Neurosurgeons open the skull with a hand-held drill, and keeping it square and steady through a long operation is tiring. Hospital departments want a craniotomy robot: a six-axis arm on a wheeled cart, which the surgeon leads by hand while it keeps the tool square to the bone. It bores holes, then cuts between them, guided by the theatre's infrared tracker. It must tell the surgeon's hand from the bone's resistance, and show its plan on a screen.

Staff roll it to the table, where it must stand without rolling. If the mains fails, the arm must hold, the patient must be freed without tools, and the cart must still roll away. It is wiped with disinfectant and meets spills. IEC 60601-1 applies.

A small machine-building firm makes each one to a hospital's order. Its numbers carry no injection-mould tooling, and two fitters do all the assembly.

| Need | Target or limit |
|---|---|
| Volume | 20 a year |
| Payload at the tool face | 5 kg |
| Reach, shoulder to wrist | at least 700 mm |
| Drill thrust | 100 N, under a minute per hole |
| Cutting between holes | follows the bone over 3 mm, at 1 to 5 N |
| Repeatability | 0.2 mm |
| Floor space with handle, wheels at any angle, arm and screen aside | 1,100 x 800 mm |
| Mass | at most 180 kg |
| Push on the handle | 250 N |
| Slope without tipping, arm parked | 10° |
| From rolling to standing firm | 10 s |
| Supply | 230 V, at most 1,200 W, IEC C14 inlet |
| Tool face | ISO 9409-1-50-4-M6 |
| Arm's foot, to fit the firm's test bed | four M8 on 132 mm, two 8 mm dowels 120 mm apart |
| Screen mount | VESA 100 |

---

**1. What the bone and the floor ask**

Four cases size the machine: 5 kg held at full stretch, 100 N of thrust at the drill, 250 N on the handle, and a 10° slope. Loss of mains in the middle of a hole is the fifth, and it shapes the joints.

**2. The arm stands at the front edge**

The links are 425 and 392 mm long, so the wrist reaches 817 mm from the shoulder. The arm's axis is 179 mm behind the cart's front, which leaves 638 mm over the table. In the middle of the cart it would stand about 475 mm back and leave only 340 mm. The 15 kg controller sits low behind the arm, on the floor plate, and the 9.7 kg transformer stands on the same plate, under the arm.

**3. Wheels to roll, feet to stand**

Braked casters alone lose: each wheel trails its swivel by 32 mm and can creep round it under the drill's thrust. Four electric feet therefore take the weight. Each is rated 1,500 N, and the whole cart weighs 156 kg x 9.81 = 1,530 N, little more than one foot takes. They clear the floor by 30 mm and have 40 mm of stroke. Reaching the floor and rising 3 mm takes 33 / 8 = 4.1 s. Fed by the mains alone, they would have to wait for plugging in and starting, which 10 s don't allow. Their controller therefore has a battery, and the release lock at the rear sets them down when turned one way and draws them up when turned the other.

The casters' stems are 580 mm apart in front and 506 mm behind. With each 50 mm further in, 1,530 x 0.155 / 1.35 = 176 N sideways at the raised elbow would tip the cart, and IEC 60601-1 pushes with up to 220 N. As they stand it takes 1,530 x 0.205 / 1.35 = 232 N. Floor plate, skirt and side shells are as wide as that needs.

**4. One joint in two sizes**

Planetary gears lose on play: 3 arc minutes at the shoulder is 0.9 mm at a drill 988 mm away. Hollow strain wave gears of 101:1 have next to none, and let the loom through the middle.

| | Axes 1 to 3 | Axes 4 to 6 |
|---|---|---|
| Motor, rated / peak | 1.4 / 2 Nm | 0.2 / 0.4 Nm |
| Joint, after gear losses | 108 / 150 Nm | 14 / 28 Nm |
| Needed | about 107 Nm at full stretch (estimate) | 100 N x 0.171 m = 17 Nm |

The wrist exceeds its rated torque while boring, but stays under its peak. A larger wrist would add weight where the shoulder has none to spare. Each output bearing is the gear's own crossed roller.

**5. Holding when the power goes**

A sprung pin drops into a toothed star on each motor shaft. The star is gripped in a slip clutch set to the joint's peak torque. A keyed star would stop the rotor dead and load the gear; this one slips, and lets a dead joint be forced by hand.

**6. Links stiff before they are strong**

The upper tube is 6061, 86 mm outside and 78 mm inside. At 150 Nm its stress is 150,000 / 20,190 = 7 MPa, so stiffness sets its diameter. Pins clock the tubes while the epoxy sets. Housings and elbow are sand-cast A356; milled from solid, each large tee would start as a 5 kg block.

**7. Two senses at the tool**

A single force sensor would add hand and bone together. One six-axis sensor therefore carries the tool, and a second, at right angles, carries the grip.

- For boring, a screw locks the holder on its slide. A 5 mm ball lock pin takes thrust and torque.
- For cutting, the holder floats 4 mm on two linear ball bearings. The spring's rate is 70,000 x 0.6⁴ / (8 x 6.4³ x 16) = 0.27 N/mm. Squeezed 23 to 27 mm, it gives 6.2 to 7.3 N. The holder weighs about 4.8 N, which leaves 1.4 to 2.5 N on the bone with the drill upright.
- With the pin pulled and the clamp's knob loosened, the drill draws out upward, away from the patient.

**8. Screen and leads out of the arm's way**

The screen hangs on two 280 mm links behind the arm. Pins limit each hinge to 90°, which keeps the screen behind a line that the arm's software limit leaves 65 mm clear. The arm's power and bus run inside it. The leads of sensors and drill hang outside, since their plugs and cores would crowd the 8.8 mm wrist bores. Each has a socket of its own size and keying. The theatre's tracker plugs in at the rear and follows four spheres on the drill's holder; how squarely it guides the tool is to be tested.

**9. A welded frame under loose covers**

The frame is 30 x 3 mm square tube on an 8 mm floor plate. The arm's 25 mm plate sits on two solid bars, because its screws would crush a tube. A self-supporting shell would need stiff tooling and would hide the electrics; here the covers carry no structural load and come off. The handle is a 35 x 2 mm aluminium tube. With 250 N at mid-span its stress is at most 250 x 296 / 4 / 1,619 = 11 MPa. The rounded hood leaves at least 45 mm for the fingers.

**10. Supply and stop**

An isolating transformer feeds everything. Arm controller, host, screen, drill console and small loads come to about 680 + 120 + 25 + 150 + 35 = 1,010 W. On mains power the feet move only with the arm parked. Stop buttons on deck and pendant act on two channels. The arm controller has safety-rated monitoring of the joints' limits, since no hard stop ends their travel: it compares each joint's two encoders, and stops the arm at a limit. Bought in are the gears, motors, bearings, encoders, sensors, drill, feet, casters and cased electrics.

**Making twenty a year**

- Housings and elbow: sand-cast on cores, milled, powder coated.
- Flanges, shafts, motor parts, pivots: turned, with holes and flats cut on the mill or in jigs.
- Frame: sawn, laser-cut, welded, powder coated.
- Shells, deck, skirt: ABS vacuum-formed over blocks with at least 1° of draft, then routed.
- Joint caps, handle horns, shell lugs: printed PA12, which needs no tool.
- Well seal round the arm's foot: silicone, pressed in a simple two-part mould.

**Assembly and service**

1. Weld and coat the frame; fit skirt and casters.
2. Fit transformer, controller, feet, shelf, electronics and arm plate.
3. Fit post, rear hood, handle, then deck.
4. Build six joints on the bench and shim each clutch to its slip torque.
5. Bolt down the foot with base and shoulder, then fit the side shells, bay and front panel.
6. Add the links outward, thread the loom, and close the caps.
7. Fit sensors, slide, drill and markers, then screen and service panel. Calibrate.

The side shells slide out sideways with deck and arm in place. Each drive board lies under a cap with three screws.

**Check against the brief**

| Target | Verdict |
|---|---|
| 20 a year | not shown: no injection moulds, but the two fitters' hours for each cart have to be added up |
| 5 kg payload | to be tested: 107 of 108 Nm is an estimate with no margin, so the links have to be weighed, and lightened if they exceed it |
| Reach 700 mm | met, 817 mm |
| Thrust 100 N | to be tested: 17 Nm is within the 28 Nm peak but over the 14 Nm rating, so a minute's heating decides. The time per hole isn't shown and has to be measured in bone |
| Following the bone | missed with the drill near level: 4 mm at 1.4 to 2.5 N upright, but over 5 N beyond about 60° of tilt, and up to 7.3 N |
| Repeatability 0.2 mm | to be tested |
| Floor space | met: about 970 x 790 mm with caster pedals outward, loose leads and foot pedal not counted; the shell is 684 mm wide |
| Mass 180 kg | met on the estimate of 156 kg |
| Handle 250 N | to be tested: the tube is safe, the printed horns and glued seats are unproven |
| 10° slope | to be tested: the estimated centre of mass, 520 mm up, moves 92 mm of about 205 |
| 10 s to stand | to be tested: on the battery no plugging in or starting comes first, and 33 / 8 = 4.1 s of travel leaves 5.9 s for the key and the soft start |
| 230 V, 1,200 W, C14 | met, about 1,010 / 0.95 = 1,060 W with the transformer's losses |
| Tool face, foot, VESA 100 | met: four M6 on 50 mm; four M8 on 132 mm with two 8 mm dowels 120 mm apart; four M4 at 100 x 100 mm |
| Mains failure | missed: the drill can sink about 9 mm before the pins hold the arm. To be tested: it draws out by hand, and the feet draw up on their battery. A craniotome's foot catches under the bone, so its way out still has to be found |
| IEC 60601-1, spills, disinfectant | missed as drawn: on its feet 196 N rocks the cart, less than 220 N, and one board reads both of a joint's encoders. To be tested with the feet set wider and a second reader; some disinfectants crack ABS, so the hospital's must be tried on formed covers |

Weak spots:

- On its casters, about 232 N sideways at the raised elbow tips the cart. That is 5% over 220 N on an estimated mass: the cart has to be weighed, and ballasted low down if it falls short.
- On its feet it stands narrower: they are 260 mm apart in front and 432 behind, so about 173 mm to each side midway. There 1,530 x 0.173 / 1.35 = 196 N at the raised elbow, less than the 220 N of IEC 60601-1, rocks the cart until a caster, 3 mm up, meets the floor. Before release the feet must move at least 22 mm further out on each side, clear of the casters, and more by as much as the centre of mass proves to lie off the middle.
- Once caught, the brakes' play lets the drill sink 2.6 mm at full stretch. Pins that land on a tooth first can let it sink about 9 mm. Boring should be planned with the arm bent, and the drop measured.
- The pins catch only below roughly half speed, so the drive boards must brake the motors first.
- The joints have no hard stops; the arm controller's monitoring alone limits them, and one board reads both of a joint's encoders. One of the two needs a reader of its own.
- The hanging leads can snag and need care when draping. Guides along the arm aren't in the model yet and have to be worked out.

To do next, besides the wider feet and the second encoder reader; the model that follows has none of these yet, and all hold up its release:

1. Sprung friction brakes without play, slipping at the same torque, in place of pins and stars. Their room in the joints has to be worked out, and how far the drill sinks before they grip has to be measured.
2. A float spring seat that sets back 6 mm at about 48° of tilt and 6 mm more at about 70°, where 3.2 and 1.6 N of the holder's weight still pull along the slide. The bone then gets between 0.27 x 11 - 1.6 = 1.4 N and 0.27 x 27 - 3.2 = 4.1 N at any tilt, once the holder's weight is confirmed. How the seat moves round the float lock, which runs through the spring, has to be worked out.

design.py (build123d, millimetres) builds the pieces and their assembly, and ends with product, the parts list, where each made piece names the folder of its shop programs. Its other words: bodies: what moves as one, the first standing still; joins: how the copies of a body hold; joints: a tree, each at 0 in the pose drawn; stops: copies that meet at the end of a range; couples: gears, screws, belts and cables; rolls: how it runs on the floor; springs: their two ends; cables: drawn only; order: each copy with the way it comes from, and how far; show: about six seconds of the product at work; along: threaded on before the wire is fixed; beside: lies by the product; carries: the load of its use; yearly: how many are made in a year; spec: the ratings, loads, sizes and flows of such a product; drives: what moves each axis; tools: tool points with their payload. Part 1 of 5:

FILE: design.py
"""A six-axis craniotomy robot on a cart with lifting feet. Millimetres and degrees."""

import math
from collections import namedtuple

from build123d import *


# ---------------------------------------------------------------- arm
ARM_X = -255
FOOT_HEIGHT = 24.2  # axis 2 lies 89.2 above the mounting face
UPPER_ARM, FOREARM = 425, 392.25
FOREARM_STEP = 54.7  # from the elbow's joint face to the forearm's axis
WRIST_SHIM = 1.65  # axis 5 is 94.65 long, where axis 4 is 93
FLANGE_LENGTH = 35.3  # 82.3 from axis 5 to the tool face
BASE_TURN, UPPER_LEAN, FOREARM_DIP, WRIST_LEAN = -6, 12.5, 27, 6

WaveSpring = namedtuple("WaveSpring", "outside strip turns fitted free newtons")
JOINT_SIZES = dict(  # (axes 1 to 3, axes 4 to 6); heights run from the joint face toward the cap
    name=("Large", "Small"),
    body=(118, 76),
    wall=(4.5, 3.5),
    front=(6, 4.5),
    blend=(3, 2),
    branch=(116, 75),
    branch_z=(65, 47),
    branch_x=(70.85, 46),
    cut_low=(71, 51),
    cut_high=(126, 86),
    cap_top=(135, 102),
    cap_inset=(16, 10),
    cap_wall=(2.5, 2),
    clock=(60, 0),  # turns the posts, the brake and the board
    collar=(3, 2),
    band=(11, 7.9),
    band_thick=(1.5, 1),
    spigot=(102, 64),
    spigot_length=(10.5, 7.5),
    throat=(92, 60),
    recess=(88, 52),
    recess_z=(-3, -2),
    lock_z=(5.3, 3.8),
    screw=(4, 3),
    screws=(8, 8),  # on the output
    gear_screws=(12, 8),
    gear=(110, 70),  # strain wave units of sizes 25 and 14
    gear_circle=(102, 64),
    gear_pilot=(88, 54),
    gear_front=(12, 9.5),
    gear_back=(34, 26.5),
    output=(86, 52),
    output_bore=(64, 36),
    output_circle=(77, 44),
    output_z=(9, 7),
    wave=((13, 25), (10, 19)),
    shield_back=(37, 29),
    ledge=((41, 51), (32, 40)),  # the ring in the housing that the drive is screwed to
    case=(85, 55),
    case_back=(85, 62),
    stator=(76, 50),
    stator_z=((48, 72), (37, 53)),
    rotor=(44, 29),
    rotor_z=((50, 70), (39, 51)),
    bearing=((25, 28.8, 37, 7), (15, 17.9, 24, 5)),  # 6805 and 6802: bore, inner ring, outside, width
    bearing_z=((36, 76), (28, 55)),
    bearing_spring=((0.4, 2, 53), (0.2, 1.8, 22)),  # the wave washer behind the rear bearing: strip, free height, newtons as fitted
    rotor_seat=(28, 17.5),
    shaft_end=(24, 14),
    shaft_flat=(11, 6.5),
    shaft_bore=(18, 10.6),
    seal=((20, 26, 4), (12, 18, 3)),  # on the shaft's nose: bore, outside, width
    circlip=((0.7, 1.5, 0.5), (0.5, 1.1, 0.35)),  # spiral retaining rings: thickness, radial wall, depth of the groove
    tube=(16, 10),
    tube_bore=(14, 8.8),  # passes the loom's plugs
    clutch=(33, 19),
    friction_washer=(1.5, 1),
    clutch_spring=(WaveSpring(32, 0.6, 3, 2.7, 5.2, 270), WaveSpring(19, 0.35, 4, 2.2, 4.5, 87)),
    star=(21, 13),
    star_teeth=((12, 3), (10, 2)),  # number and width
    star_thick=(3, 2),
    pin=(4, 3),
    solenoid=((22, 14, 10), (15, 10, 7)),
    stroke=(4, 3),
    lead_hole=((28.5, 14), (18.2, 9.5)),  # passes the motor's plug
    post_circle=(99, 61),
    post_screw=(3, 2.5),
    posts=((50, 10), (35, 8)),
    board=(107, 67.6),
    notch=((38, 18), (23, 12)),
    magnet_ring=(26, 17),
    guide_flange=(24, 18),
    loom=(5, 3.5),
    core=(2, 1.2),
    sockets=(((0, 30), (30, -25), (29, 0), (43, 16)), ((0, 21), (17, -16.5), (18, 0), (23, 12.5), (1, -23))),  # on the board: tube, branch, motor, brake, tool
    plug=(9, 7),
)
Joint = namedtuple("Joint", JOINT_SIZES)
LARGE, SMALL = (Joint(*column) for column in zip(*JOINT_SIZES.values()))
SIZE_OF_AXIS = [LARGE] * 3 + [SMALL] * 3
GEAR_RATIO = 101
LOCK_SCREWS = 8
CORE_ROUND = 2.5  # in the corners of the castings
BRAKE_ANGLE, READ_ANGLE = 120, 240
BOARD_THICK, GASKET_THICK, GASKET_GAP = 1.6, 2, 1.35
SPRING_ROOM, RING_RISE, RING_HEIGHT, RING_GAP = 1, 3, 8, 0.5  # behind the rear bearing; the magnetic ring over its board; behind an output flange
SLIP, SPIGOT_PLAY, BOND, PRESS, LEAD_IN = 0.04, 0.1, 0.06, 0.01, 0.5  # play of a pilot, of a spigot and of a bonded seat; interference; chamfer
FIT, GROOVE_PLAY, SHIELD_SPIGOT = 0.02, 0.1, 2.5  # play of a ground seat that is bonded, and of a retaining ring; the motor case's pilot
DIAMOND_LAND, DIAMOND_FLANK, DIAMOND_RELIEF = 0.2, 30, 0.5  # a diamond pin's lands as a share of its diameter, the slope of its flanks, and how far these run under the joint face
UNDERSIZE = 0.02  # of the reamer for the holes that locating pins are pressed into, so that an m6 shank is always tight
GEAR_RECESS, SHIELD_NOSE = 1.5, 1.2  # the reducer's ground recess, and the shield's pilot in it
BEARING_SQUEEZE = 0.2  # a bearing's wave washer is drawn so far into what it presses on
CLUTCH_SHIM, CLUTCH_FLANGE = 0.5, 0.8  # the middle one of a set of shims; the rim of the spring's seat
BAND_SHOULDER, BAND_END_PLAY, BAND_STRETCH = 0.8, 0.3, 0.03  # a joint's running band: the rim that locates it, its gap to the housing, and the share that it is made under its seats

FOOT, FOOT_CIRCLE, FOOT_HOLE, FOOT_DOWELS, FOOT_SEAT = 149, 132, 8.5, 120, 7  # the arm's standard base: four M8, two dowels of 8
TOOL_FACE, TOOL_RECESS, TOOL_CIRCLE = 63, 31.5, 50  # ISO 9409-1-50-4-M6
TOOL_SOCKET_Z, TOOL_SOCKET_FLAT, TOOL_SOCKET_WIDTH = -20, 34, 18
UPPER_TUBE, TUBE_FACE, TUBE_CIRCLE, TUBE_FLANGE = 86, 66, 106, 5
UPPER_BORE, TUBE_PILOT, TUBE_LAP, TUBE_BOND = 78, 96, 22, 0.3  # a drawn bore needs more play for its epoxy
UPPER_LENGTH = UPPER_ARM - 2 * (TUBE_FACE + TUBE_FLANGE)
FORE_TUBE, FORE_BORE, FORE_LAP = 75, 70, 22
BEND_NECK, BEND_PIVOT, BEND_START, BEND_END, BEND_WALL = 78, 62, 12, 64, 5
LINK_PIN, LINK_PIN_LENGTH = 4, 8  # on the far side of the tubes
FORE_LENGTH = FOREARM - BEND_END - SMALL.branch_x - SMALL.collar

# ---------------------------------------------------------------- end effector: z from the tool face, x down the drill
BODY_LENGTH, BODY_LUG, BODY_SEAT, BODY_BORE, BODY_PILOT, BODY_FLUTE = 24, 40, 8, 20, 4, 10
SENSOR, SENSOR_FACE, SENSOR_CIRCLE, SENSOR_SEAT = 65, 46, 54, 38
HAND_SENSOR, HAND_SENSOR_LENGTH, HAND_SENSOR_SEAT, GRIP_LENGTH = 40, 13, 6, 80
GRIP_SEAT, GRIP_PINS = 33, 14
LOCATOR, LOCATOR_LENGTH, LOCATOR_DEPTH, BODY_PINS, SLIDE_PINS = 3, 8, 4.5, 32, 30  # the round dowel and diamond pin that locate each part of the stack, and their spacing
LOCATOR_BORE = LOCATOR - UNDERSIZE
SLIDE_LENGTH, SLIDE_WIDTH, SLIDE_WALL, SLIDE_FLOOR, SLIDE_TOP = 56, 40, 6, 5, 66
ROD, ROD_LENGTH, ROD_Y, ROD_Z, BUSH, BUSH_LENGTH = 6, 55, 11.5, 59, 12, 35  # linear ball bearings LM6LUU
CARRIAGE_WIDTH, CARRIAGE_TOP, FLOAT = 38, 84, 4
SLIDE_EAR, CARRIAGE_BOTTOM = SLIDE_LENGTH / 2 - SLIDE_WALL, SENSOR_FACE + SLIDE_FLOOR + 0.5
CARRIAGE_END = SLIDE_EAR - FLOAT
TILT_Z, TILT, PRESSURE_BUSH, PRESSURE_LENGTH, TILT_RESERVE, TILT_SCREW = 75, 15, 10, 10, 4, 40
INDEX_RADIUS, INDEX_ANGLE, INDEX_PIN, INDEX_DEPTH, INDEX_TURNS = 16, 10, 3, 3, 4
COIL, COIL_WIRE, COIL_TURNS, COIL_FREE, COIL_POCKET = 7, 0.6, 16, 51, 24  # it carries the holder, and gives the milling force of 2 N at the middle of the stroke
FLOAT_LOCK, FLOAT_LOCK_TURNS = 35, 6
CLIP_AT, CLIP_BORE, CLIP_MOUTH, CLIP_SCREW_Y = (26, -44), 7.5, 2.5, -35
CLAMP_LENGTH, CLAMP_WIDTH, CLAMP_FRONT, CLAMP_SLIT = 38, 22, 106, 1.5
THUMB_X, THUMB_Z, THUMB_NECK, THUMB_HEAD = 6.5, 101.5, 38, 20  # the knob stands beyond the marker cross
DRILL_PIN, DRILL_PIN_X, DRILL_NOTCH, DRILL_PIN_PLAY = 5, 13, 1.5, 0.06  # the cotter that locks the drill, and how deep it lies in the barrel
DRILL, DRILL_Z, DRILL_TOP, DRILL_COLLAR, DRILL_NOSE, DRILL_TIP = 16, 89, -88, -31, 118, 138
CROSS_THICK, CROSS_ARM = 4, 10
CROSS_SCREWS, CROSS_PINS = [(-10, -5.5), (-4, -5.5)], [(-15.5, -5.5), (1, -5.5)]
MARKERS = [(-58, -5.5), (31, -5.5), (-6, 42), (-6, -70)]  # no two distances are within 4 of each other, so the tracker can tell them apart

# ---------------------------------------------------------------- covers
FRONT_X, HALF_WIDTH, WIDEST_X = -434, 342, -100
SIDE_BOW, FRONT_BOW, CORNER = 2000, 1100, 72
SHELL_BOTTOM, SHELL_EDGE_Y, SHELL_WALL, SHELL_ROUND, DRAFT = 180, 152, 4, 10, 1
SEAM, COVER_HOLE = 1.5, 6.6  # gaps and holes leave room to set the covers on a welded frame
# The shell is formed as two sides and a front panel, which meet in two upright seams
SWEEP_X, SWEEP_Z, SWEEP = 346, 700, 108  # the round from the top into the rear, and its inner radius
LEDGE_RISE = 0.45  # of a drafted ledge over the rail that it lies on
WINDOW_WIDTH, WINDOW_Z, WINDOW_CORNER = 274, (300, 700), 35
DECK_Z, DECK_INSET, DECK_HALF, DECK_REAR, DECK_WALL, DECK_ROUND = (813, 845), 11, 292, 349, 3.8, 20  # narrower than the shells, whose tops drain outward beside it
TOP_FRONT, TOP_REAR, TOP_HALF, TOP_WIDEST_X, TOP_BOW, TOP_NOSE = -384, 310, 243, 20, 1000, 500
WELL, WELL_RIM, WELL_FOOT, WELL_TOP = 156, 184, 224, 855
WELL_SEAL, WELL_COLLAR, WELL_LIP, WELL_GUTTER, POST_HOLE = 2, 4, 3, 1.5, 36  # the boot's wall, collar, lips, and its floor under the deck's ring
WELL_STRETCH, WELL_SQUEEZE = 1, 0.4  # a side: of its collar on the foot, and of its groove on the deck's edge
SKIRT_BOTTOM, SKIRT_REAR, SKIRT_LEDGE, SKIRT_NOTCH = 136, 462, 40, 36
SKIRT_SCREWS = [(x, side * y) for x, y in ((-290, 305), (20, 310), (330, 268)) for side in (-1, 1)]
BADGE_X, BADGE_Z, BADGE_SIZE, BADGE_CORNER, BADGE_THICK = 5, 510, (362, 124), 36, 1
POWER_X, POWER_Z, BUTTON_HOLE = 347, 684, 22.5
STOP_AT, STOP_HOLE = (12, 16), 16.5
HORN_Y, HORN_TOP, HORN_BOTTOM, HORN_TIP = (153, 176, 202), 815, 737, 514
HORN_SCREW_Y, HORN_SCREW_Z, HORN_INSERT, HORN_INSERT_LENGTH = 190, (752, 790), 8, 12.7
HANDLE, HANDLE_WALL, HANDLE_X, HANDLE_Y, HANDLE_Z = 35, 2, 491, 148, 797
HANDLE_BOW, HANDLE_STRAIGHT = 6, 30
HOOD_BOTTOM = 640
PANEL_EARTH_AT = (115, 270)
KEY_AT, INLET_AT, FANS_AT, FAN, FAN_HOLES = (-120, 305), (60, 270), [(-65, 510), (65, 510)], 92, 82.5
RELEASE_AT, TRACKER_AT = (-120, 380), (120, 380)
PORTS, PORT_Z, LEAD_AT, GLAND_HOLE = dict(pendant=90, pedal=45, tool=0, hand=-45, drill=-90), 313, (128, 570), 12.5
Socket = namedtuple("Socket", "name thread pitch flats plug key poles")  # key: the angle of its keyway
SOCKET_SIZES = dict(pedal=Socket("Pedal", 9, 0.6, 11, 7, 0, 5), tool=Socket("Tool sensor", 14, 1, 17, 11, 90, 16), hand=Socket("Hand sensor", 12, 1, 14, 9, 180, 14),
                    drill=Socket("Drill", 16, 1, 19, 13, 270, 8), tracker=Socket("Tracker", 18, 1, 22, 15, 45, 10))  # no plug fits another port
SOCKET_LENGTH, SOCKET_HEIGHT, SOCKET_FLOOR, SOCKET_PLAY, SOCKET_NUT = 8, 10, 2, 0.5, 4
PEDAL_AT, PEDAL = (-330, 430), (150, 90, 36)  # on the floor beside the cart
KEYBOARD_AT, KEYBOARD_TURN, KEYBOARD = (46, -128), -27, (285, 130, 12)
MOUSE_AT, MOUSE_TURN = (212, -72), -80

# ---------------------------------------------------------------- chassis
FLOOR_Z, FLOOR_THICK, FLOOR_INSET = 140, 8, 12
FLOOR_TOP = FLOOR_Z + FLOOR_THICK
TUBE, TUBE_WALL, TUBE_CORNER = 30, 3, 4
RAIL_Y, RAIL_TOP, RAIL_HOLE_Y = 165, SWEEP_Z + SWEEP, 110
RAIL_Z, RAIL_SPAN = RAIL_TOP - TUBE / 2, 2 * RAIL_Y - TUBE
UPRIGHT_X, NOSE_RAIL_X, REAR_X = (-350, -185, 330), -385, SWEEP_X + SWEEP
REAR_POST_TOP = 690
ARM_RAIL_X, DECK_RAIL_X, STUD_SEAT = (-350, -160), (-60, 122.5), 1.5
FRONT_RAIL_Z, REAR_RAIL_Z, SHELF_RAIL_Z = (240, 340, 660), (215, 610, 665), 600
SHELL_SCREW_Z, SHELL_LUG, SHELL_LUG_LAP, SHELL_LUG_LEG = (260, 560), 16, 40, 8
RIVET_NUT, RIVET_NUT_LENGTH, RIVET_NUT_THREAD, CLINCH_HOLE, STANDOFF_HOLE = 7, 10, 6.5, 5.4, 4.2
ARM_PLATE, ARM_PLATE_SEAT, ARM_PLATE_DOWEL, LOOM_HOLE = (220, 260, 25), 15, 10, 20
MOUNT_Z = RAIL_TOP + ARM_PLATE[2]
HANDLE_PLATE, HANDLE_PLATE_THICK = (404, 66), 6
HORN_ROOT = UPRIGHT_X[2] + TUBE / 2 + HANDLE_PLATE_THICK
SHEET, SHELF_WIDTH, SHELF_LIP, BAY_DEPTH, BAY_WIDTH, BAY_HEIGHT = 2, 292, 14, 54, 284, 410
SHELF_Z = SHELF_RAIL_Z + TUBE / 2 + SHEET
CASTERS = [(x, side * y) for x, y in ((-350, 290), (378, 253)) for side in (-1, 1)]
WHEEL, TRAIL = 100, 32
LIFTS = [(x, side * y) for x, y in ((-308, 130), (255, 216)) for side in (-1, 1)]  # clear of the swivelling casters
LIFT_STROKE, LIFT_CLEAR, LIFT_SCREWS, PAD, PAD_HEIGHT, SOLE = 40, 30, 68, 60, 16, 3
TRANSFORMER_AT, TRANSFORMER, EARTH_AT, LUG = (-252, 0), (160, 92), (350, 105), 1.3
Unit = namedtuple("Unit", "x y z length width height screw")  # a cased unit, with an ear at each side
CONTROLLER = Unit(72.5, 0, FLOOR_TOP, 475, 268, 423, 6)
SUPPLY = Unit(380, 0, FLOOR_TOP, 60, 130, 100, 6)
LIFT_BOX = Unit(-95, -215, FLOOR_TOP, 130, 60, 150, 6)
CONTACTOR = Unit(LIFT_BOX.x, -LIFT_BOX.y, FLOOR_TOP, 100, 60, 90, 6)
HOST = Unit(-55, 0, SHELF_Z, 190, 230, 70, 4)
CONSOLE = Unit(125, 80, SHELF_Z, 130, 100, 90, 4)
CARDS = [Unit(x, -70, SHELF_Z, 38, 90, 24, 4) for x in (240, 285)]
CONTROL_BOARD, STOP_BOARD, BOARD_MARGIN, STANDOFF = ((135, -80), (130, 100)), ((270, 62), (90, 130)), 4, 10
STOP_SOCKETS = dict(supply=(33, -45), lifts=(33, -20), fans=(33, 5), key=(33, 25), power=(33, 45), control=(-33, -45), controller=(-33, 5), console=(-33, 40), contactor=(-33, -22))
PENDANT, PENDANT_STUDS = (275, 230, 42), 120
STUD_NECK, STUD_HEAD, STUD_PLAY, KEYHOLE = 8, 12, 0.6, 14
KEYHOLE_TRAVEL = KEYHOLE + (STUD_HEAD - STUD_NECK) / 2 + STUD_PLAY

# ---------------------------------------------------------------- monitor arm
POST_X, POST, POST_Z, POST_PLAY = 160, 30, (757, 1124), 0.2
POST_SOCKET, POST_SOCKET_Z, POST_SCREW_Z = 45, (747, 830), (768, 820)
COLLAR, COLLAR_Z = 46, (952, 982)
HUB, HUB_FLAT, HUB_DIMPLE, THRUST = 50, 19.5, 10, 1
HUB_HEIGHT = 41  # 5 over and under each tube, for a weld bead of 2 that clears thrust washer and pivot
LINK, LINK_RISE, LINK_TUBE = 280, 58, (25, 30, 2, 3)
LINK_TURNS = (37, -36, -116)  # headings of the two links and of the screen
SWING_SPAN, STOP_PIN, STOP_PIN_RADIUS, STOP_ROOT, STOP_GROOVE, STOP_DEPTH = 90, 5, 19.5, 10, 6, 6
SWING_RANGES = [(start, start + SWING_SPAN) for start in (-60, -5, -5)]  # with all three hinges set at will, nothing on them comes ahead of x = 45
PIVOT_CAP, PIVOT_CAP_THICK, END_PLAY = 36, 4.5, 0.2
STOP_BORE = 4.98  # an undersize dowel reamer, for a press fit
PIVOT_FLANGE, NECK, VESA, VESA_PLATE, VESA_THICK = 13, 25, 100, (120, 200), 4  # VESA 100
MONITOR, MONITOR_Z, MONITOR_BACK, SCREEN, BEZEL = (570, 345, 20), 1042, (400, 240, 20), (510, 287), 5

PITCH = {2: 0.4, 2.5: 0.45, 3: 0.5, 4: 0.7, 5: 0.8, 6: 1, 8: 1.25, 10: 1.5, 12: 1.75}
CLEARANCE = {2.5: 2.9, 3: 3.4, 4: 4.5, 5: 5.5, 6: 6.6, 8: 9, 12: 13}
HEAD = {2.5: 4.5, 3: 5.5, 4: 7, 5: 8.5, 6: 10, 8: 13}  # ISO 4762
BUTTON_HEAD = {3: 5.7, 4: 7.6, 5: 9.5}  # ISO 7380
KEY = {2.5: 2, 3: 2.5, 4: 3, 5: 4, 6: 5, 8: 6}
THREAD_DEPTH, DOWEL_DEPTH = {3: 7, 4: 8.5, 5: 12, 6: 14, 8: 18}, 7  # of blind holes
COUNTERSUNK, SUNK = 2.24, 0.25  # ISO 10642 head over thread, and how far it lies under the face

UP = (Align.CENTER, Align.CENTER, Align.MIN)
DOWN = (Align.CENTER, Align.CENTER, Align.MAX)
FLIP, TO_X, TO_BACK, TO_Y, TO_VIEWER = Rot(180, 0, 0), Rot(0, 90, 0), Rot(0, -90, 0), Rot(-90, 0, 0), Rot(90, 0, 0)


# ================================================================ features and patterns
def sin(angle):
    return math.sin(math.radians(angle))


def cos(angle):
    return math.cos(math.radians(angle))


def tan(angle):
    return math.tan(math.radians(angle))


def half_section(*corners):
    """A sketch on XZ through (r, z) corners; a third number chamfers that corner."""
    points = []
    for before, corner, after in zip(corners[-1:] + corners[:-1], corners, corners[1:] + corners[:1]):
        here = Vector(*corner[:2])
        points += [here + (Vector(*other[:2]) - here).normalized() * corner[2] for other in (before, after)] if len(corner) > 2 else [here]
    with BuildSketch(Plane.XZ) as section:
        Polygon(*points, align=None)
    return section.sketch


def sleeve(outside, bore, z0, z1):
    """The half section of a plain ring."""
    return half_section((bore / 2, z0), (outside / 2, z0), (outside / 2, z1), (bore / 2, z1))


def cut_at(places, *corners):
    with BuildPart() as cutter:
        revolve(half_section(*corners), Axis.Z)
    with Locations(*places):
        add(cutter.part, mode=Mode.SUBTRACT)


def holes(places, d, depth, above=1):
    """Plain or tapped holes that run out into the open. A place's z points out of the work."""
    cut_at(places, (0, above), (d / 2, above), (d / 2, -depth), (0, -depth))


def pilot_hole(d, depth, tapped):
    """Diameter and depth of what is drilled for a blind hole."""
    return (round(d - PITCH[d], 1), depth + 3 * PITCH[d]) if tapped else (round(d - 0.2, 1), depth + 0.5)


def blind_holes(places, d, depth, tapped):
    """Tapped or reamed to depth, with the pilot hole and its point beyond."""
    pilot, bottom = pilot_hole(d, depth, tapped)
    cut_at(places, (0, 1), (d / 2, 1), (d / 2, -depth), (pilot / 2, -depth), (pilot / 2, -bottom), (0, -bottom - pilot / 2 / tan(59)))


def tapped_holes(places, d):
    blind_holes(places, d, THREAD_DEPTH[d], True)


def dowel_holes(places, d, depth=DOWEL_DEPTH):
    blind_holes(places, d, depth, False)


def countersunk_holes(places, screw, depth):
    r, rim = CLEARANCE[screw] / 2, COUNTERSUNK * screw / 2 + SUNK
    cut_at(places, (0, 0.3), (rim + 0.3, 0.3), (r, r - rim), (r, -depth), (0, -depth))


def counterbored_holes(places, screw, depth, above, d=None):
    """The places are the heads' seats."""
    r, rim = (d or CLEARANCE[screw]) / 2, HEAD[screw] / 2 + 0.5
    cut_at(places, (0, above), (rim, above), (rim, 0), (r, 0), (r, -depth), (0, -depth))


def circle_of(count, circle, z, start=None, turn=Location()):
    """Places on a pitch circle; they straddle the x axis unless a start angle is given."""
    return [Rot(0, 0, (180 / count if start is None else start) + 360 * k / count) * Pos(circle / 2, 0, z) * turn for k in range(count)]


def corners_of(length, width, z=0):
    return [Pos(a * length / 2, b * width / 2, z) for a in (-1, 1) for b in (-1, 1)]


def on(frame, places, rise=0):
    return [frame * place * Pos(0, 0, rise) for place in places]


# ================================================================ standard parts
def hex_socket(key, top, depth):
    with BuildSketch(Plane.XY.offset(top)) as socket:
        RegularPolygon(key / 2, 6, major_radius=False)
    extrude(socket.sketch, amount=-depth, mode=Mode.SUBTRACT)


def make_cap_screw(d, length):
    with BuildPart() as screw:
        revolve(half_section((0, -length), (d / 2, -length, 0.12 * d), (d / 2, 0), (HEAD[d] / 2, 0), (HEAD[d] / 2, d, 0.1 * d), (0, d)), Axis.Z)
        hex_socket(KEY[d], d, 0.55 * d)
    return screw.part


def make_button_screw(d, length):
    r = BUTTON_HEAD[d] / 2
    with BuildPart() as screw:
        revolve(half_section((0, -length), (d / 2, -length, 0.12 * d), (d / 2, 0), (r, 0), (r, 0.08 * d), (0.8 * r, 0.33 * d), (0.42 * r, 0.55 * d), (0, 0.55 * d)), Axis.Z)
        hex_socket(0.6 * d, 0.55 * d, 0.33 * d)
    return screw.part


def make_countersunk_screw(d, length):
    r = COUNTERSUNK * d / 2
    with BuildPart() as screw:
        revolve(half_section((0, -length), (d / 2, -length, 0.1 * d), (d / 2, d / 2 - r), (r, 0), (0, 0)), Axis.Z)
        hex_socket(0.63 * d, 0, 0.44 * d)
    return screw.part


def make_set_screw(d, length):
    with BuildPart() as screw:
        revolve(half_section((0, -length), (d / 2, -length, 0.12 * d), (d / 2, 0), (0, 0)), Axis.Z)
        hex_socket(d / 2, 0, d / 2)
    return screw.part


def make_dowel(d, length):
    with BuildPart() as dowel:
        revolve(half_section((0, 0), (d / 2, 0, 0.1 * d), (d / 2, length, 0.1 * d), (0, length)), Axis.Z)
    return dowel.part


def make_diamond_pin(d, length, proud):
    """Its shank is pressed in with x toward the round dowel or pilot that centres the next piece. Its two lands clock that piece, and its flanks leave room for the error in the holes' distance."""
    shank, head, land, neck = (d + PRESS) / 2, (d - SLIP) / 2, DIAMOND_LAND * d / 2, length - proud - DIAMOND_RELIEF
    tip = math.sqrt(head ** 2 - land ** 2) + land / tan(DIAMOND_FLANK)
    waist = tip * tan(DIAMOND_FLANK)
    with BuildPart() as pin:
        revolve(half_section((0, 0), (shank, 0, 0.1 * d), (shank, neck), (head, neck), (head, length, LEAD_IN), (0, length)), Axis.Z)
        with BuildSketch(Plane.XY.offset(neck)):
            Circle(d)
            Polygon((waist, 0), (0, tip), (-waist, 0), (0, -tip), align=None, mode=Mode.SUBTRACT)
        extrude(amount=length - neck, mode=Mode.SUBTRACT)
    return pin.part


def make_nut(d, flats, height):
    with BuildPart() as nut:
        with BuildSketch():
            RegularPolygon(flats / 2, 6, major_radius=False)
            Circle(d / 2, mode=Mode.SUBTRACT)
        extrude(amount=height)
    return nut.part


def make_lock_nut(d, flats, height, overall):
    with BuildPart() as nut:
        add(make_nut(d, flats, height))
        revolve(half_section((d / 2, height), (0.47 * flats, height), (0.4 * flats, overall), (d / 2, overall)), Axis.Z)
    return nut.part


def make_rivet_nut():
    """Flush-headed, for M5 in a tube's wall."""
    r, plain = RIVET_NUT / 2, RIVET_NUT_THREAD - RIVET_NUT_LENGTH
    with BuildPart() as nut:
        revolve(half_section((2.7, 0), (r, 0), (r, -RIVET_NUT_LENGTH, LEAD_IN), (2.5, -RIVET_NUT_LENGTH), (2.5, plain), (2.7, plain)), Axis.Z)
    return nut.part


def make_clinch_nut():
    with BuildPart() as nut:
        revolve(half_section((2, -0.9), (CLINCH_HOLE / 2, -0.9), (CLINCH_HOLE / 2, 0), (3.95, 0), (3.95, 2), (2, 2)), Axis.Z)
    return nut.part


def make_ring(outside, bore, height):
    """Washers, bushes, bands, bearing rings and the coil springs' envelope."""
    with BuildPart() as ring:
        revolve(sleeve(outside, bore, 0, height), Axis.Z)
    return ring.part


def make_horn_insert():
    with BuildPart() as insert:
        revolve(sleeve(HORN_INSERT, 6, -HORN_INSERT_LENGTH, 0), Axis.Z)
    return insert.part


def make_thumb_screw(d, length, neck, head, dog=None):
    """A knurled head on a neck; dog: the diameter and length of a plain point."""
    point = [(dog[0] / 2, -length, 0.4), (dog[0] / 2, dog[1] - length), (d / 2, dog[1] - length, LEAD_IN)] if dog else [(d / 2, -length, LEAD_IN)]
    with BuildPart() as screw:
        revolve(half_section((0, -length), *point, (d / 2, 0), (4, 0), (4, neck), (head / 2, neck, LEAD_IN), (head / 2, neck + 5, LEAD_IN), (0, neck + 5)), Axis.Z)
        with Locations(*circle_of(3 * head // 2, head, neck)):
            Box(0.6, 0.6, 5, rotation=(0, 0, 45), align=UP, mode=Mode.SUBTRACT)
    return screw.part


def make_spacer(d, length):
    """A hexagon spacer with a stud below and a thread above."""
    with BuildPart() as spacer:
        with BuildSketch():
            RegularPolygon(0.8 * d, 6, major_radius=False)
        extrude(amount=length)
        Cylinder(d / 2, 2 * d, align=DOWN)
        holes([Pos(0, 0, length)], d, 2.8 * d)
    return spacer.part


# ================================================================ joint modules
def branch(j):
    """The joint face at the end of a housing's branch."""
    return Pos(j.branch_x, 0, j.branch_z) * TO_X


def slant_angle(j):
    return math.degrees(math.atan2(j.cut_high - j.cut_low, j.body))


def slant(j):
    """The face that the cap closes."""
    return Pos(0, 0, (j.cut_low + j.cut_high) / 2) * Rot(0, -slant_angle(j), 0)


def lock_places(j, d):
    """The radial screws that hold a socket on its spigot, on the diameter d."""
    return circle_of(LOCK_SCREWS, d, -j.lock_z, turn=TO_X)


def groove(j):
    return j.branch - 2 * j.band_thick


def gear_places(j, z):
    return circle_of(j.gear_screws, j.gear_circle, z, turn=FLIP)


def output_places(j, z):
    return circle_of(j.screws, j.output_circle, z, turn=FLIP)


def output_dowel(j, turn=Location()):
    return Pos(j.output_circle / 2, 0, j.output_z) * turn


def post_places(j, z):
    return circle_of(3, j.post_circle, z, start=j.clock + 60)


def board_z(j):
    return j.ledge[1] + j.posts[0]


def cap_seat(j):
    return board_z(j) + BOARD_THICK + j.posts[1] + 2


def pin_z(j):
    return j.case_back + j.solenoid[2] / 2


def star_z(j):
    return pin_z(j) - j.star_thick / 2


def clutch_z(j):
    """The seat of the clutch's spring."""
    return star_z(j) - j.friction_washer - j.clutch_spring.fitted


def journal_top(j):
    return star_z(j) - j.friction_washer - 0.5


def shim_z(j):
    return star_z(j) + j.star_thick + j.friction_washer


def disc_hub(j):
    return j.shaft_end + 5


def seal_z(j):
    return j.output_z + 2 - j.seal[2]


def disc_top(j):
    return board_z(j) - 4


def shaft_top(j):
    return disc_top(j) + j.circlip[0] + 1


def tube_top(j):
    return board_z(j) + RING_RISE + RING_HEIGHT


def brake(j):
    return Rot(0, 0, j.clock + BRAKE_ANGLE)


def solenoid_places(j, z):
    return [Pos(j.star + 6, side * (j.solenoid[1] / 2 + 3.5), z) for side in (-1, 1)]


def keyed_bore(j, play=0):
    """The bore of whatever sits on a flatted end of the rotor shaft."""
    with BuildSketch() as bore:
        Circle((j.shaft_end + play) / 2)
        with Locations((j.shaft_flat + SLIP + play / 4, 0)):
            Rectangle(j.shaft_end, j.shaft_end, align=(Align.MIN, Align.CENTER), mode=Mode.SUBTRACT)
    return bore.sketch


def socket_cutter(j, banded):
    """What is cut from a branch or bend to take a spigot: the bore and, outside it, the band's seat."""
    with BuildPart() as cutter:
        revolve(half_section((0, 0), (j.spigot / 2 + LEAD_IN, 0), (j.spigot / 2, -LEAD_IN), (j.spigot / 2, -j.band), (0, -j.band)), Axis.Z)
        if banded:
            revolve(sleeve(j.branch + 12, groove(j), -j.band, 0), Axis.Z)
    return cutter.part


def tee(j, stock=0):
    """The outside of a housing, with stock on its three faces."""
    with BuildPart() as body:
        with Locations((0, 0, -10)):
            Cylinder(j.body / 2, j.cap_top + 20, rotation=(0, 0, 180), align=UP)
        with Locations(branch(j) * Pos(0, 0, stock)):
            Cylinder(j.branch / 2, j.branch_x + stock, align=DOWN)
        fillet(body.edges().filter_by(GeomType.BSPLINE), j.blend)
        split(bisect_by=Plane.XY.offset(j.front - stock), keep=Keep.TOP)
        split(bisect_by=Plane(slant(j)).offset(stock), keep=Keep.BOTTOM)
    return body.part


def tee_room(j, stock=0, past=1):
    """The inside of a housing, less stock on its seats, running on past its three faces."""
    inside, ledge_bore, (low, high) = j.body / 2 - j.wall, j.case / 2 + 0.5 - stock, j.ledge
    floor = Plane.XY.offset(high + 2)
    with BuildPart() as throat:
        with Locations(branch(j) * Pos(0, 0, past)):
            Cylinder(j.throat / 2, j.branch_x + past, align=DOWN)
    with BuildPart() as room:
        split(throat.part, floor, Keep.BOTTOM)
        Cylinder(j.body / 2, j.branch_z, rotation=(0, 0, 180), align=UP, mode=Mode.SUBTRACT)
        fillet(room.edges().filter_by(GeomType.BSPLINE), CORE_ROUND)
        split(throat.part, floor, mode=Mode.ADD)
        with BuildPart() as crown:
            with Locations(Pos(0, 0, j.branch_z) * TO_X):
                Cylinder(j.branch / 2 - j.wall, inside - 1, align=UP)
            split(bisect_by=floor)
            fillet(crown.edges().filter_by(lambda e: e.center().X > 1), CORE_ROUND)
        seat, eased = ([(inside - 1.5, high + 2)], [1.5]) if stock else ([(inside - 0.5, high), (inside - 0.5, high + 3)], [])
        revolve(half_section((0, j.front - past), (j.gear / 2 - stock, j.front - past), (j.gear / 2 - stock, low - stock, *eased), (ledge_bore, low - stock), (ledge_bore, high + 2 * bool(stock)),
                             *seat, (inside, high + 3.5), (inside, j.cut_high + past), (0, j.cut_high + past)).rotate(Axis.Z, 180), Axis.Z)
    return room.part


TUBE_SEAT = Pos(TUBE_FACE, 0, LARGE.branch_z) * TO_X


def tube_screws(z):
    return circle_of(LARGE.screws, TUBE_CIRCLE, z)


def make_housing(j, flanged=False):
    """A joint's housing. Its branch is a socket, or a tapped face for the upper tube's flange."""
    with BuildPart() as housing:
        add(tee(j))
        add(tee_room(j), mode=Mode.SUBTRACT)
        cut_at([Pos(0, 0, j.front)], (0, 0), (j.gear / 2 + LEAD_IN, 0), (j.gear / 2, LEAD_IN), (0, LEAD_IN))
        holes(gear_places(j, j.ledge[0]), j.screw, j.ledge[1] - j.ledge[0])
        holes(post_places(j, j.ledge[1]), j.post_screw, j.ledge[1] - j.ledge[0])
        if flanged:
            cut_at([TUBE_SEAT], (0, 10), (j.body, 10), (j.body, 0), (TUBE_PILOT / 2 + LEAD_IN, 0), (TUBE_PILOT / 2, -LEAD_IN), (TUBE_PILOT / 2, -TUBE_FLANGE), (0, -TUBE_FLANGE))
            tapped_holes(on(TUBE_SEAT, tube_screws(0)), j.screw)
        else:
            add(branch(j) * socket_cutter(j, True), mode=Mode.SUBTRACT)
            countersunk_holes(on(branch(j), lock_places(j, groove(j))), j.screw, (groove(j) - j.spigot) / 2 + 1)
    return housing.part


def make_base_housing():
    return make_housing(LARGE)


def make_arm_housing():
    return make_housing(LARGE, flanged=True)


def make_wrist_housing():
    return make_housing(SMALL)


def dome(j, wall=0):
    """Rises from the slanted rim to a level top that lies a little toward the branch."""
    rim, sections = (j.cut_low + j.cut_high) / 2 + GASKET_GAP / cos(slant_angle(j)), []
    for rise, share in ((0, 0), (0.3, 0.01), (0.6, 0.09), (0.88, 0.42), (1, 1)):
        tilt = math.degrees(math.atan((1 - rise) * tan(slant_angle(j))))
        r = j.body / 2 - share * j.cap_inset - wall * (1 - 0.6 * share)
        with BuildSketch(Pos(0.4 * share * j.cap_inset, 0, rim + (j.cap_top - wall - rim) * rise - 0.5 * (wall > 0 and rise == 0)) * Rot(0, -tilt, 0)) as section:
            Ellipse(r / cos(tilt) + 0.001, r)
        sections.append(section.sketch)
    with BuildPart() as body:
        loft(sections)
    return body.part


def make_cap(j):
    well, seat, outside = HEAD[j.post_screw] + 0.8, cap_seat(j), dome(j)
    with BuildPart() as cap:
        add(outside)
        add(dome(j, j.cap_wall), mode=Mode.SUBTRACT)
        with BuildPart() as bosses:
            with Locations(*post_places(j, seat - 2)):
                Cylinder(well / 2 + 1.1, j.cap_top - seat + 4, align=UP)
            add(dome(j, j.cap_wall / 2).fuse(Solid.make_cylinder(j.body / 2 - j.wall, j.cut_high).split(Plane(slant(j)).offset(1.5), Keep.BOTTOM)), mode=Mode.INTERSECT)
        holes(post_places(j, seat), well, 0, above=j.cap_top - seat)
        holes(post_places(j, seat), CLEARANCE[j.post_screw], 3)
    return cap.part


def make_gasket(j):
    with BuildPart() as gasket:
        with BuildSketch():
            for r, mode in ((j.body / 2, Mode.ADD), (j.body / 2 - j.wall, Mode.SUBTRACT)):
                Ellipse(r / cos(slant_angle(j)), r, mode=mode)
        extrude(amount=GASKET_THICK)
    return gasket.part


def make_slide_ring(j):
    """Pressed into the housing's mouth. The running band slides on its outside, and the output flange close in front of it keeps it in."""
    r, bore, face, lip = groove(j) / 2, j.gear / 2 - 2, j.collar + RING_GAP, j.front + 1.8
    with BuildPart() as ring:
        revolve(half_section((bore, face), (r, face), (r, j.front), (j.gear / 2 + 0.04, j.front), (j.gear / 2 + 0.04, lip, LEAD_IN), (bore, lip)), Axis.Z)
    return ring.part


def make_running_band(j):
    """Stretched over the output flange's rebate and the slide ring, it closes the gap between them from outside.
    It lies captive between the flange's rim and the housing, stays with the flange, and slides on the greased acetal. Like the other bands it is drawn as stretched."""
    with BuildPart() as band:
        revolve(sleeve(j.branch, groove(j), BAND_SHOULDER, j.front - BAND_END_PLAY), Axis.Z)
    return band.part


def make_output_flange(j, shim=0):
    """Screwed to the gear's output; the next link's socket goes over its spigot. Its dowel, a diamond pin, is pressed in on the bench and slips into the gear, so that no press force goes through the gear's bearing."""
    spigot, end, pilot, tube = (j.spigot - SPIGOT_PLAY) / 2, -j.spigot_length - shim, (j.output_bore - SLIP) / 2, j.tube / 2
    with BuildPart() as flange:
        revolve(half_section((j.recess / 2, end, LEAD_IN), (spigot, end, LEAD_IN), (spigot, -shim), (j.branch / 2, -shim), (j.branch / 2, BAND_SHOULDER), (groove(j) / 2, BAND_SHOULDER),
                             (groove(j) / 2, j.collar), (j.output / 2, j.collar), (j.output / 2, j.output_z), (pilot, j.output_z), (pilot, j.output_z + 2, LEAD_IN), (j.seal[1] / 2, j.output_z + 2, LEAD_IN),
                             (j.seal[1] / 2, seal_z(j)), (tube, seal_z(j), LEAD_IN), (tube, j.recess_z + 2), (j.tube_bore / 2, j.recess_z + 2), (j.tube_bore / 2, j.recess_z, 1), (j.recess / 2, j.recess_z)), Axis.Z)
        holes(output_places(j, j.recess_z), CLEARANCE[j.screw], j.output_z - j.recess_z)
        holes([output_dowel(j)], j.screw - UNDERSIZE, j.output_z - j.recess_z)
        holes(on(Pos(0, 0, -shim), lock_places(j, j.spigot)), j.screw, (j.spigot - j.recess) / 2 + 0.5, above=0)
    return flange.part


def make_cable_tube(j):
    """Turns with the output: it shields the loom and carries the output encoder's ring on its ground outside."""
    with BuildPart() as tube:
        revolve(sleeve(j.tube - FIT, j.tube_bore, j.recess_z + 2, tube_top(j)), Axis.Z)
    return tube.part


def make_shaft_seal(j):
    """Runs on the rotor shaft's nose, and keeps the gear's grease out of the hollow shaft and off the encoder."""
    r, rim, width = j.seal[0] / 2, j.seal[1] / 2, j.seal[2]
    with BuildPart() as seal:
        revolve(half_section((r + 0.5, 0), (rim + 0.1, 0, 0.3), (rim + 0.1, width), (rim - 1, width), (rim - 1, 1.2), (r + 1.2, 1.2), (r + 0.7, width - 0.4), (r - 0.1, width - 0.8), (r + 0.5, 1.2)), Axis.Z)
    return seal.part


def make_circlip(j, d, inside=False):
    """A spiral retaining ring, on a shaft or in a bore of d."""
    thick, wall, depth = j.circlip
    return make_ring(d + 2 * depth, d + 2 * depth - 2 * wall, thick) if inside else make_ring(d - 2 * depth + 2 * wall, d - 2 * depth, thick)


def front_groove(j):
    """From and to, for the two rings in front of the fixed bearing."""
    return j.bearing_z[0] - j.circlip[0], j.bearing_z[0] + GROOVE_PLAY


def make_gear_case(j):
    """The reducer's fixed part: outer race of the crossed roller bearing, and the flexspline."""
    race, middle, cup, plate = j.output / 2 + 0.1, (j.gear_front + j.gear_back) / 2, j.output_bore / 2 - 0.1, j.gear_back - 2.5
    with BuildPart() as case:
        revolve(half_section((race, j.gear_front), (j.gear / 2 - 0.01, j.gear_front), (j.gear / 2 - 0.01, j.gear_back), (cup - 0.5, j.gear_back), (cup - 0.5, j.wave[0]), (cup, j.wave[0]),
                             (cup, plate), (race, plate), (race, middle + 3), (race + 3, middle), (race, middle - 3)), Axis.Z)
        holes([Pos(0, 0, j.gear_back)], j.gear_pilot, GEAR_RECESS)
        holes(gear_places(j, j.gear_front), CLEARANCE[j.screw], j.gear_back)
    return case.part


def make_gear_output(j):
    """The reducer's circular spline, which is also the bearing's inner race."""
    r, middle, back = j.output / 2, (j.gear_front + j.gear_back) / 2, j.gear_back - 3
    with BuildPart() as output:
        revolve(half_section((j.output_bore / 2, j.output_z), (r, j.output_z), (r, middle - 3), (r + 3, middle), (r, middle + 3), (r, back), (j.output_bore / 2, back)), Axis.Z)
        holes([*output_places(j, j.output_z), output_dowel(j, FLIP)], j.screw, 2.5 * j.screw)
    return output.part


def make_wave_generator(j):
    with BuildPart() as generator:
        with BuildSketch(Plane.XY.offset(j.wave[0])):
            Circle(j.output_bore / 2 - 0.7)
            add(keyed_bore(j), mode=Mode.SUBTRACT)
        extrude(amount=j.wave[1] - j.wave[0])
    return generator.part

def plain_motor_shield(j):
    seat, top, r = (j.bearing[2] - PRESS) / 2, j.bearing_z[0] + j.bearing[3], (j.gear - SPIGOT_PLAY) / 2
    nose, front = (j.gear_pilot - FIT) / 2, j.gear_back - SHIELD_NOSE
    pilot, back = (j.stator + BOND - PRESS) / 2, j.shield_back + SHIELD_SPIGOT
    with BuildPart() as shield:
        revolve(half_section((seat, front, 0.3), (nose, front, 0.3), (nose, j.gear_back), (r, j.gear_back, LEAD_IN), (r, j.shield_back, LEAD_IN), (pilot, j.shield_back), (pilot, back, LEAD_IN),
                             (seat + 3.5, back), (seat + 3.5, top + 1.5, LEAD_IN), (seat - 1.5, top + 1.5), (seat - 1.5, top), (seat, top)), Axis.Z)
    return shield.part


def make_motor_shield(j):
    """Centred in the gear's own recess, it centres the motor case in turn. Its sealed bearing lies between a shoulder and a ring, and takes the wave generator's thrust both ways."""
    with BuildPart() as shield:
        add(plain_motor_shield(j))
        revolve(sleeve(j.bearing[2] + 2 * j.circlip[2], j.bearing[0], *front_groove(j)), Axis.Z, mode=Mode.SUBTRACT)
        holes(gear_places(j, j.gear_back), CLEARANCE[j.screw], j.shield_back - j.gear_back)
    return shield.part


def lead_place(j):
    return Rot(0, 0, j.clock) * Pos(j.lead_hole[0], 0, j.case_back)


def make_motor_case(j):
    """The rear bearing floats in its seat, and a wave spring behind it loads both bearings."""
    depth = j.bearing[3] + SPRING_ROOM
    seat, web, r, bore = (j.bearing[2] + PRESS) / 2, j.bearing_z[1], (j.gear - SPIGOT_PLAY) / 2, (j.stator + BOND) / 2
    with BuildPart() as case:
        revolve(half_section((bore, j.shield_back, LEAD_IN), (r, j.shield_back, LEAD_IN), (r, j.ledge[0], LEAD_IN), (j.case / 2, j.ledge[0]), (j.case / 2, j.case_back, LEAD_IN), (seat - 1.5, j.case_back),
                             (seat - 1.5, web + depth), (seat, web + depth), (seat, web, LEAD_IN), (bore - 2, web), (bore - 2, j.stator_z[1]), (bore, j.stator_z[1])), Axis.Z)
        holes(gear_places(j, j.shield_back), CLEARANCE[j.screw], j.ledge[0] - j.shield_back)
        holes(on(brake(j), solenoid_places(j, j.case_back)), j.post_screw, j.case_back - web)
        holes([lead_place(j)], j.lead_hole[1], j.case_back - web)
    return case.part


def make_stator(j):
    (low, high), r, bore = j.stator_z, j.stator / 2, j.rotor / 2 + 0.5
    with BuildPart() as stator:
        revolve(half_section((bore, low + 2), (bore + 2, low + 2), (bore + 2, low, 1), (r, low, LEAD_IN), (r, high), (bore + 2, high, 1), (bore + 2, high - 2), (bore, high - 2)), Axis.Z)
    return stator.part


def make_rotor(j):
    with BuildPart() as rotor:
        revolve(sleeve(j.rotor, j.rotor_seat, *j.rotor_z), Axis.Z)
    return rotor.part


def plain_rotor_shaft(j):
    end, journal, seat, bore, nose = (j.shaft_end - FIT) / 2, j.bearing[0] / 2 + 0.005, (j.rotor_seat - SLIP) / 2, j.shaft_bore / 2, j.seal[0] / 2
    tip, front, rear, collar = seal_z(j) + 0.5, j.bearing_z[0] + j.bearing[3], j.bearing_z[1], j.rotor_z[0]
    with BuildPart() as shaft:
        revolve(half_section((bore, tip), (nose, tip, 0.3), (nose, j.wave[0]), (end, j.wave[0], 0.3), (end, j.wave[1]), (journal, j.wave[1], 0.3), (journal, front), (seat, front), (seat, collar - 3),
                             (seat + 1, collar - 3), (seat + 1, collar), (seat, collar), (seat, rear, 0.3), (journal, rear), (journal, journal_top(j), 0.3), (end, journal_top(j)),
                             (end, shaft_top(j), 0.3), (bore, shaft_top(j))), Axis.Z)
    return shaft.part


def shaft_grooves(j):
    """Root diameter, from and to: in front of the fixed bearing, and behind the encoder disc."""
    thick, _, depth = j.circlip
    return (j.bearing[0] - 2 * depth, *front_groove(j)), (j.shaft_end - 2 * depth, disc_top(j) - GROOVE_PLAY, disc_top(j) + thick)


def make_rotor_shaft(j):
    with BuildPart() as shaft:
        add(plain_rotor_shaft(j))
        for groove_sizes in shaft_grooves(j):
            revolve(sleeve(j.rotor_seat, *groove_sizes), Axis.Z, mode=Mode.SUBTRACT)
        for low, high in (j.wave, (journal_top(j), shaft_top(j))):
            with Locations((j.shaft_flat, 0, low)):
                Box(3, j.shaft_end, high - low, align=(Align.MIN, Align.CENTER, Align.MIN), mode=Mode.SUBTRACT)
    return shaft.part


def ball_track(j, play):
    r, width, ridge = j.bearing[1] / 2 + play, j.bearing[3], j.bearing[3] / 6
    return (r, 0), (r, width / 2 - ridge), (r + ridge, width / 2), (r, width / 2 + ridge), (r, width)


def make_inner_ring(j):
    with BuildPart() as ring:
        revolve(half_section(*ball_track(j, 0), (j.bearing[0] / 2, j.bearing[3]), (j.bearing[0] / 2, 0)), Axis.Z)
    return ring.part


def make_outer_ring(j):
    with BuildPart() as ring:
        revolve(half_section(*ball_track(j, 0.05), (j.bearing[2] / 2, j.bearing[3]), (j.bearing[2] / 2, 0)), Axis.Z)
    return ring.part


def wave_washer(outside, bore, strip, height, turns=1):
    r, pitch = (outside + bore) / 4, (height - strip / 10) / turns
    rise = (pitch - 0.9 * strip) / 2
    with BuildPart() as spring:
        with BuildSketch(Plane.XZ):
            for turn in range(turns):
                waves = [(r * n / 8, turn * pitch + rise * (1 + cos(45 * n + 180 * turn))) for n in range(-10, 11)]
                with BuildLine():
                    low, high = Spline(*waves), Spline(*[(x, z + strip) for x, z in waves])
                    for end in (0, 1):
                        Line(low @ end, high @ end)
                make_face()
        extrude(amount=outside, both=True)
        revolve(sleeve(outside, bore, -1, height + 1), Axis.Z, mode=Mode.INTERSECT)
    return spring.part


def make_wave_spring(j):
    return wave_washer(j.bearing[2] - 0.4, j.bearing[2] - 3.4, j.bearing_spring[0], SPRING_ROOM + BEARING_SQUEEZE)


def make_clutch_spring(j):
    """Drawn as fitted, at about half its free height. With 108 N a mm (wrists 38), 0.1 of wear costs 4% of the torque, and the whole stack's 0.37 of error 15% before it is shimmed."""
    spring = j.clutch_spring
    return wave_washer(spring.outside, j.bearing[0] + 0.2, spring.strip, spring.fitted, spring.turns)


def make_clutch_seat(j):
    """Stands on the rear bearing's inner ring, and keeps the spring off the outer one."""
    bore, hub, rim, low, top = (j.bearing[0] + SPIGOT_PLAY) / 2, j.bearing[1] / 2 - 0.15, j.clutch_spring.outside / 2, j.bearing_z[1] + j.bearing[3], clutch_z(j)
    with BuildPart() as seat:
        revolve(half_section((bore, low), (hub, low), (hub, top - CLUTCH_FLANGE), (rim, top - CLUTCH_FLANGE), (rim, top), (bore, top)), Axis.Z)
    return seat.part


def make_clutch_shim(j):
    """Chosen on the bench until the clutch slips at its torque, and changed for a thicker one when the washers wear."""
    return make_ring(disc_hub(j), j.shaft_end + SPIGOT_PLAY, CLUTCH_SHIM)


def make_friction_washer(j):
    """Keyed on the shaft's flat; a pair of them grips the brake star."""
    with BuildPart() as washer:
        with BuildSketch():
            Circle(j.clutch / 2)
            add(keyed_bore(j, 2 * SPIGOT_PLAY), mode=Mode.SUBTRACT)
        extrude(amount=j.friction_washer)
    return washer.part


def make_brake_star(j):
    """Free on the shaft between its friction washers, it slips at 1.5 Nm (wrists 0.28): the joint's peak torque.
    So a stop at speed is braked, not blocked, and a joint without power can be forced away from the patient."""
    count, width = j.star_teeth
    with BuildPart() as star:
        with BuildSketch() as outline:
            Circle(j.clutch / 2)
            with PolarLocations(0, count, 180 / count):
                Rectangle(j.star - 0.25, width, align=(Align.MIN, Align.CENTER))
            fillet(outline.vertices(), 0.6)
            Circle(j.shaft_end / 2 + SPIGOT_PLAY, mode=Mode.SUBTRACT)
        extrude(amount=j.star_thick)
    return star.part


def make_solenoid(j):
    """Holds the brake pin back while it has current; its spring drives the pin into the star."""
    (length, width, height), face = j.solenoid, j.star + 2
    with BuildPart() as solenoid:
        with Locations((face, 0, j.case_back)):
            Box(length, width, height, align=(Align.MIN, Align.CENTER, Align.MIN))
            Box(8, width + 14, 1.5, align=(Align.MIN, Align.CENTER, Align.MIN))
        holes(solenoid_places(j, j.case_back + 1.5), CLEARANCE[j.post_screw], 2)
        r = j.pin / 2 + 0.05
        cut_at([Pos(face, 0, pin_z(j)) * TO_X], (0, 0), (r, 0), (r, 4), (r + 1, 4), (r + 1, 8 + j.stroke), (0, 8 + j.stroke))
    return solenoid.part


def make_brake_pin(j):
    r = j.pin / 2
    with BuildPart() as pin:
        revolve(half_section((0, -1), (r, -1, LEAD_IN), (r, 4 + j.stroke), (r + 1, 4 + j.stroke), (r + 1, 8 + j.stroke), (0, 8 + j.stroke)), Axis.Z)
    return pin.part


def make_encoder_disc(j):
    """Keyed on the shaft's flat, and pressed against the spiral ring by the clutch's spring. With the ring wound out it lifts off, and so does the clutch under it."""
    low, top, hub = shim_z(j) + CLUTCH_SHIM, disc_top(j), disc_hub(j) / 2
    with BuildPart() as disc:
        revolve(half_section((0, low), (hub, low), (hub, top - 1), (j.star + 2, top - 1), (j.star + 2, top), (0, top)), Axis.Z)
        extrude(keyed_bore(j), amount=top, mode=Mode.SUBTRACT)
    return disc.part


def make_grommet(j):
    """Keeps the loom off the edge of the output flange's bore. It is slit, and goes round the loom when its plug has passed."""
    r, z = j.tube_bore / 2, j.recess_z
    with BuildPart() as grommet:
        revolve(half_section((r - 1, z - 1, LEAD_IN), (r + 2, z - 1), (r + 2, z), (r + 0.15, z), (r + 0.15, z + 2, LEAD_IN), (r - 1, z + 2)), Axis.Z)
    return grommet.part


def make_guide_bush(j):
    """Lies in the board's hole and centres the cable tube, so that the magnetic ring keeps its gap."""
    bore, r = (j.tube + FIT) / 2, (j.tube + 2 - FIT) / 2
    with BuildPart() as bush:
        revolve(half_section((bore, -2.5), (r, -2.5, 0.3), (r, 0), (j.guide_flange / 2, 0), (j.guide_flange / 2, 1), (bore, 1)), Axis.Z)
    return bush.part


def ring_screw(j):
    return Rot(0, 0, 210) * Pos(j.tube / 2 + 3, 0, RING_HEIGHT - 2.5) * TO_X


def make_encoder_ring(j):
    """Held by a set screw, so that it comes off to let the board out."""
    bore, hub = j.tube / 2, j.tube / 2 + 3
    with BuildPart() as ring:
        revolve(half_section((bore, 0), (j.magnet_ring / 2, 0), (j.magnet_ring / 2, 3), (hub, 3), (hub, RING_HEIGHT), (bore, RING_HEIGHT)), Axis.Z)
        holes([ring_screw(j)], 3, 4)
    return ring.part


def make_read_head(height):
    with BuildPart() as head:
        Box(5, 7, height, align=UP)
    return head.part


def read_heads(j):
    """On the board: the optical head under it, and the magnetic head beside the output's ring."""
    return Rot(0, 0, READ_ANGLE) * Pos(j.star - 1, 0, 0) * FLIP, Rot(0, 0, 180) * Pos(j.magnet_ring / 2 + 3, 0, BOARD_THICK)


def make_drive_board(j):
    start, width = j.notch
    with BuildPart() as board:
        with BuildSketch():
            Circle(j.board / 2)
            Circle(j.tube / 2 + 1, mode=Mode.SUBTRACT)
            with Locations((start, 0)):
                RectangleRounded(j.board, width, 3, align=(Align.MIN, Align.CENTER), mode=Mode.SUBTRACT)
            with PolarLocations(j.post_circle / 2, 3, 60):
                Circle(j.post_screw / 2 + 0.1, mode=Mode.SUBTRACT)
        extrude(amount=BOARD_THICK)
    return board.part


# ================================================================ links
def foot_bolts(z):
    return circle_of(4, FOOT_CIRCLE, z)


def foot_dowels(z, turn=Location()):
    return circle_of(2, FOOT_DOWELS, z, start=0, turn=turn)


def make_foot():
    j, bottom = LARGE, -FOOT_HEIGHT
    with BuildPart() as foot:
        revolve(half_section((j.recess / 2, bottom, LEAD_IN), (FOOT / 2, bottom, LEAD_IN), (FOOT / 2, bottom + 10), (j.branch / 2, -j.band), (j.branch / 2, 0), (j.spigot / 2, 0, LEAD_IN),
                             (j.spigot / 2, -j.band), (j.recess / 2, -j.band)), Axis.Z)
        counterbored_holes(foot_bolts(bottom + FOOT_SEAT), 8, FOOT_SEAT, 8, FOOT_HOLE)
        dowel_holes(foot_dowels(bottom, FLIP), 8)
        countersunk_holes(lock_places(j, j.branch), j.screw, (j.branch - j.spigot) / 2 + 1)
    return foot.part


def link_pin(d, z, turn=180):
    """A dowel through a tube and its plug clocks the two while the epoxy sets, so that axes 2, 3 and 4 come out parallel."""
    return Rot(0, 0, turn) * Pos(d / 2, 0, z) * TO_X


UPPER_PINS = [link_pin(UPPER_TUBE, z) for z in (TUBE_LAP / 2, UPPER_LENGTH - TUBE_LAP / 2)]
FORE_PINS = [link_pin(FORE_TUBE, z) for z in (FORE_LAP / 2, FORE_LENGTH - FORE_LAP / 2)]
FLANGE_PIN, BEND_PIN = link_pin(UPPER_BORE - TUBE_BOND, TUBE_FLANGE + TUBE_LAP / 2), link_pin(FORE_BORE - TUBE_BOND, FORE_LAP / 2)
ADAPTER_PIN = link_pin(FORE_BORE - TUBE_BOND, SMALL.collar + FORE_LAP / 2, 0)


def make_upper_tube():
    with BuildPart() as tube:
        revolve(sleeve(UPPER_TUBE, UPPER_BORE, 0, UPPER_LENGTH), Axis.Z)
        holes(UPPER_PINS, LINK_PIN, LINK_PIN_LENGTH)
    return tube.part


def make_tube_flange():
    j, pilot, plug, top = LARGE, (TUBE_PILOT - SPIGOT_PLAY) / 2, (UPPER_BORE - TUBE_BOND) / 2, TUBE_FLANGE + TUBE_LAP
    with BuildPart() as flange:
        revolve(half_section((plug - 5, -4, LEAD_IN), (pilot, -4, LEAD_IN), (pilot, 0), (j.branch / 2, 0), (j.branch / 2, TUBE_FLANGE, LEAD_IN), (plug, TUBE_FLANGE), (plug, top, LEAD_IN), (plug - 5, top, LEAD_IN)), Axis.Z)
        countersunk_holes(tube_screws(TUBE_FLANGE), j.screw, TUBE_FLANGE)
        holes([FLANGE_PIN], LINK_PIN, LINK_PIN_LENGTH)
    return flange.part


BEND_MOUTH = Pos(BEND_END, 0, -FOREARM_STEP) * TO_X


def bend_loft(wall=0):
    """Circles that fan out round the inner corner, shrinking from the joint face to the neck."""
    sections = []
    for angle in range(0, 91, 15):
        share = angle / 90
        share = share * share * (3 - 2 * share)
        reach = BEND_PIVOT + (FOREARM_STEP - BEND_START - BEND_PIVOT) * share
        with BuildSketch(Pos(BEND_PIVOT, 0, -BEND_START) * Rot(0, -angle, 0) * Pos(-reach, 0, 0)) as section:
            Circle((LARGE.branch + (BEND_NECK - LARGE.branch) * share) / 2 - wall)
        sections.append(section.sketch)
    with BuildPart() as body:
        loft(sections)
        if wall:
            fillet(body.faces().filter_by(GeomType.PLANE).edges(), CORE_ROUND)
    return body.part
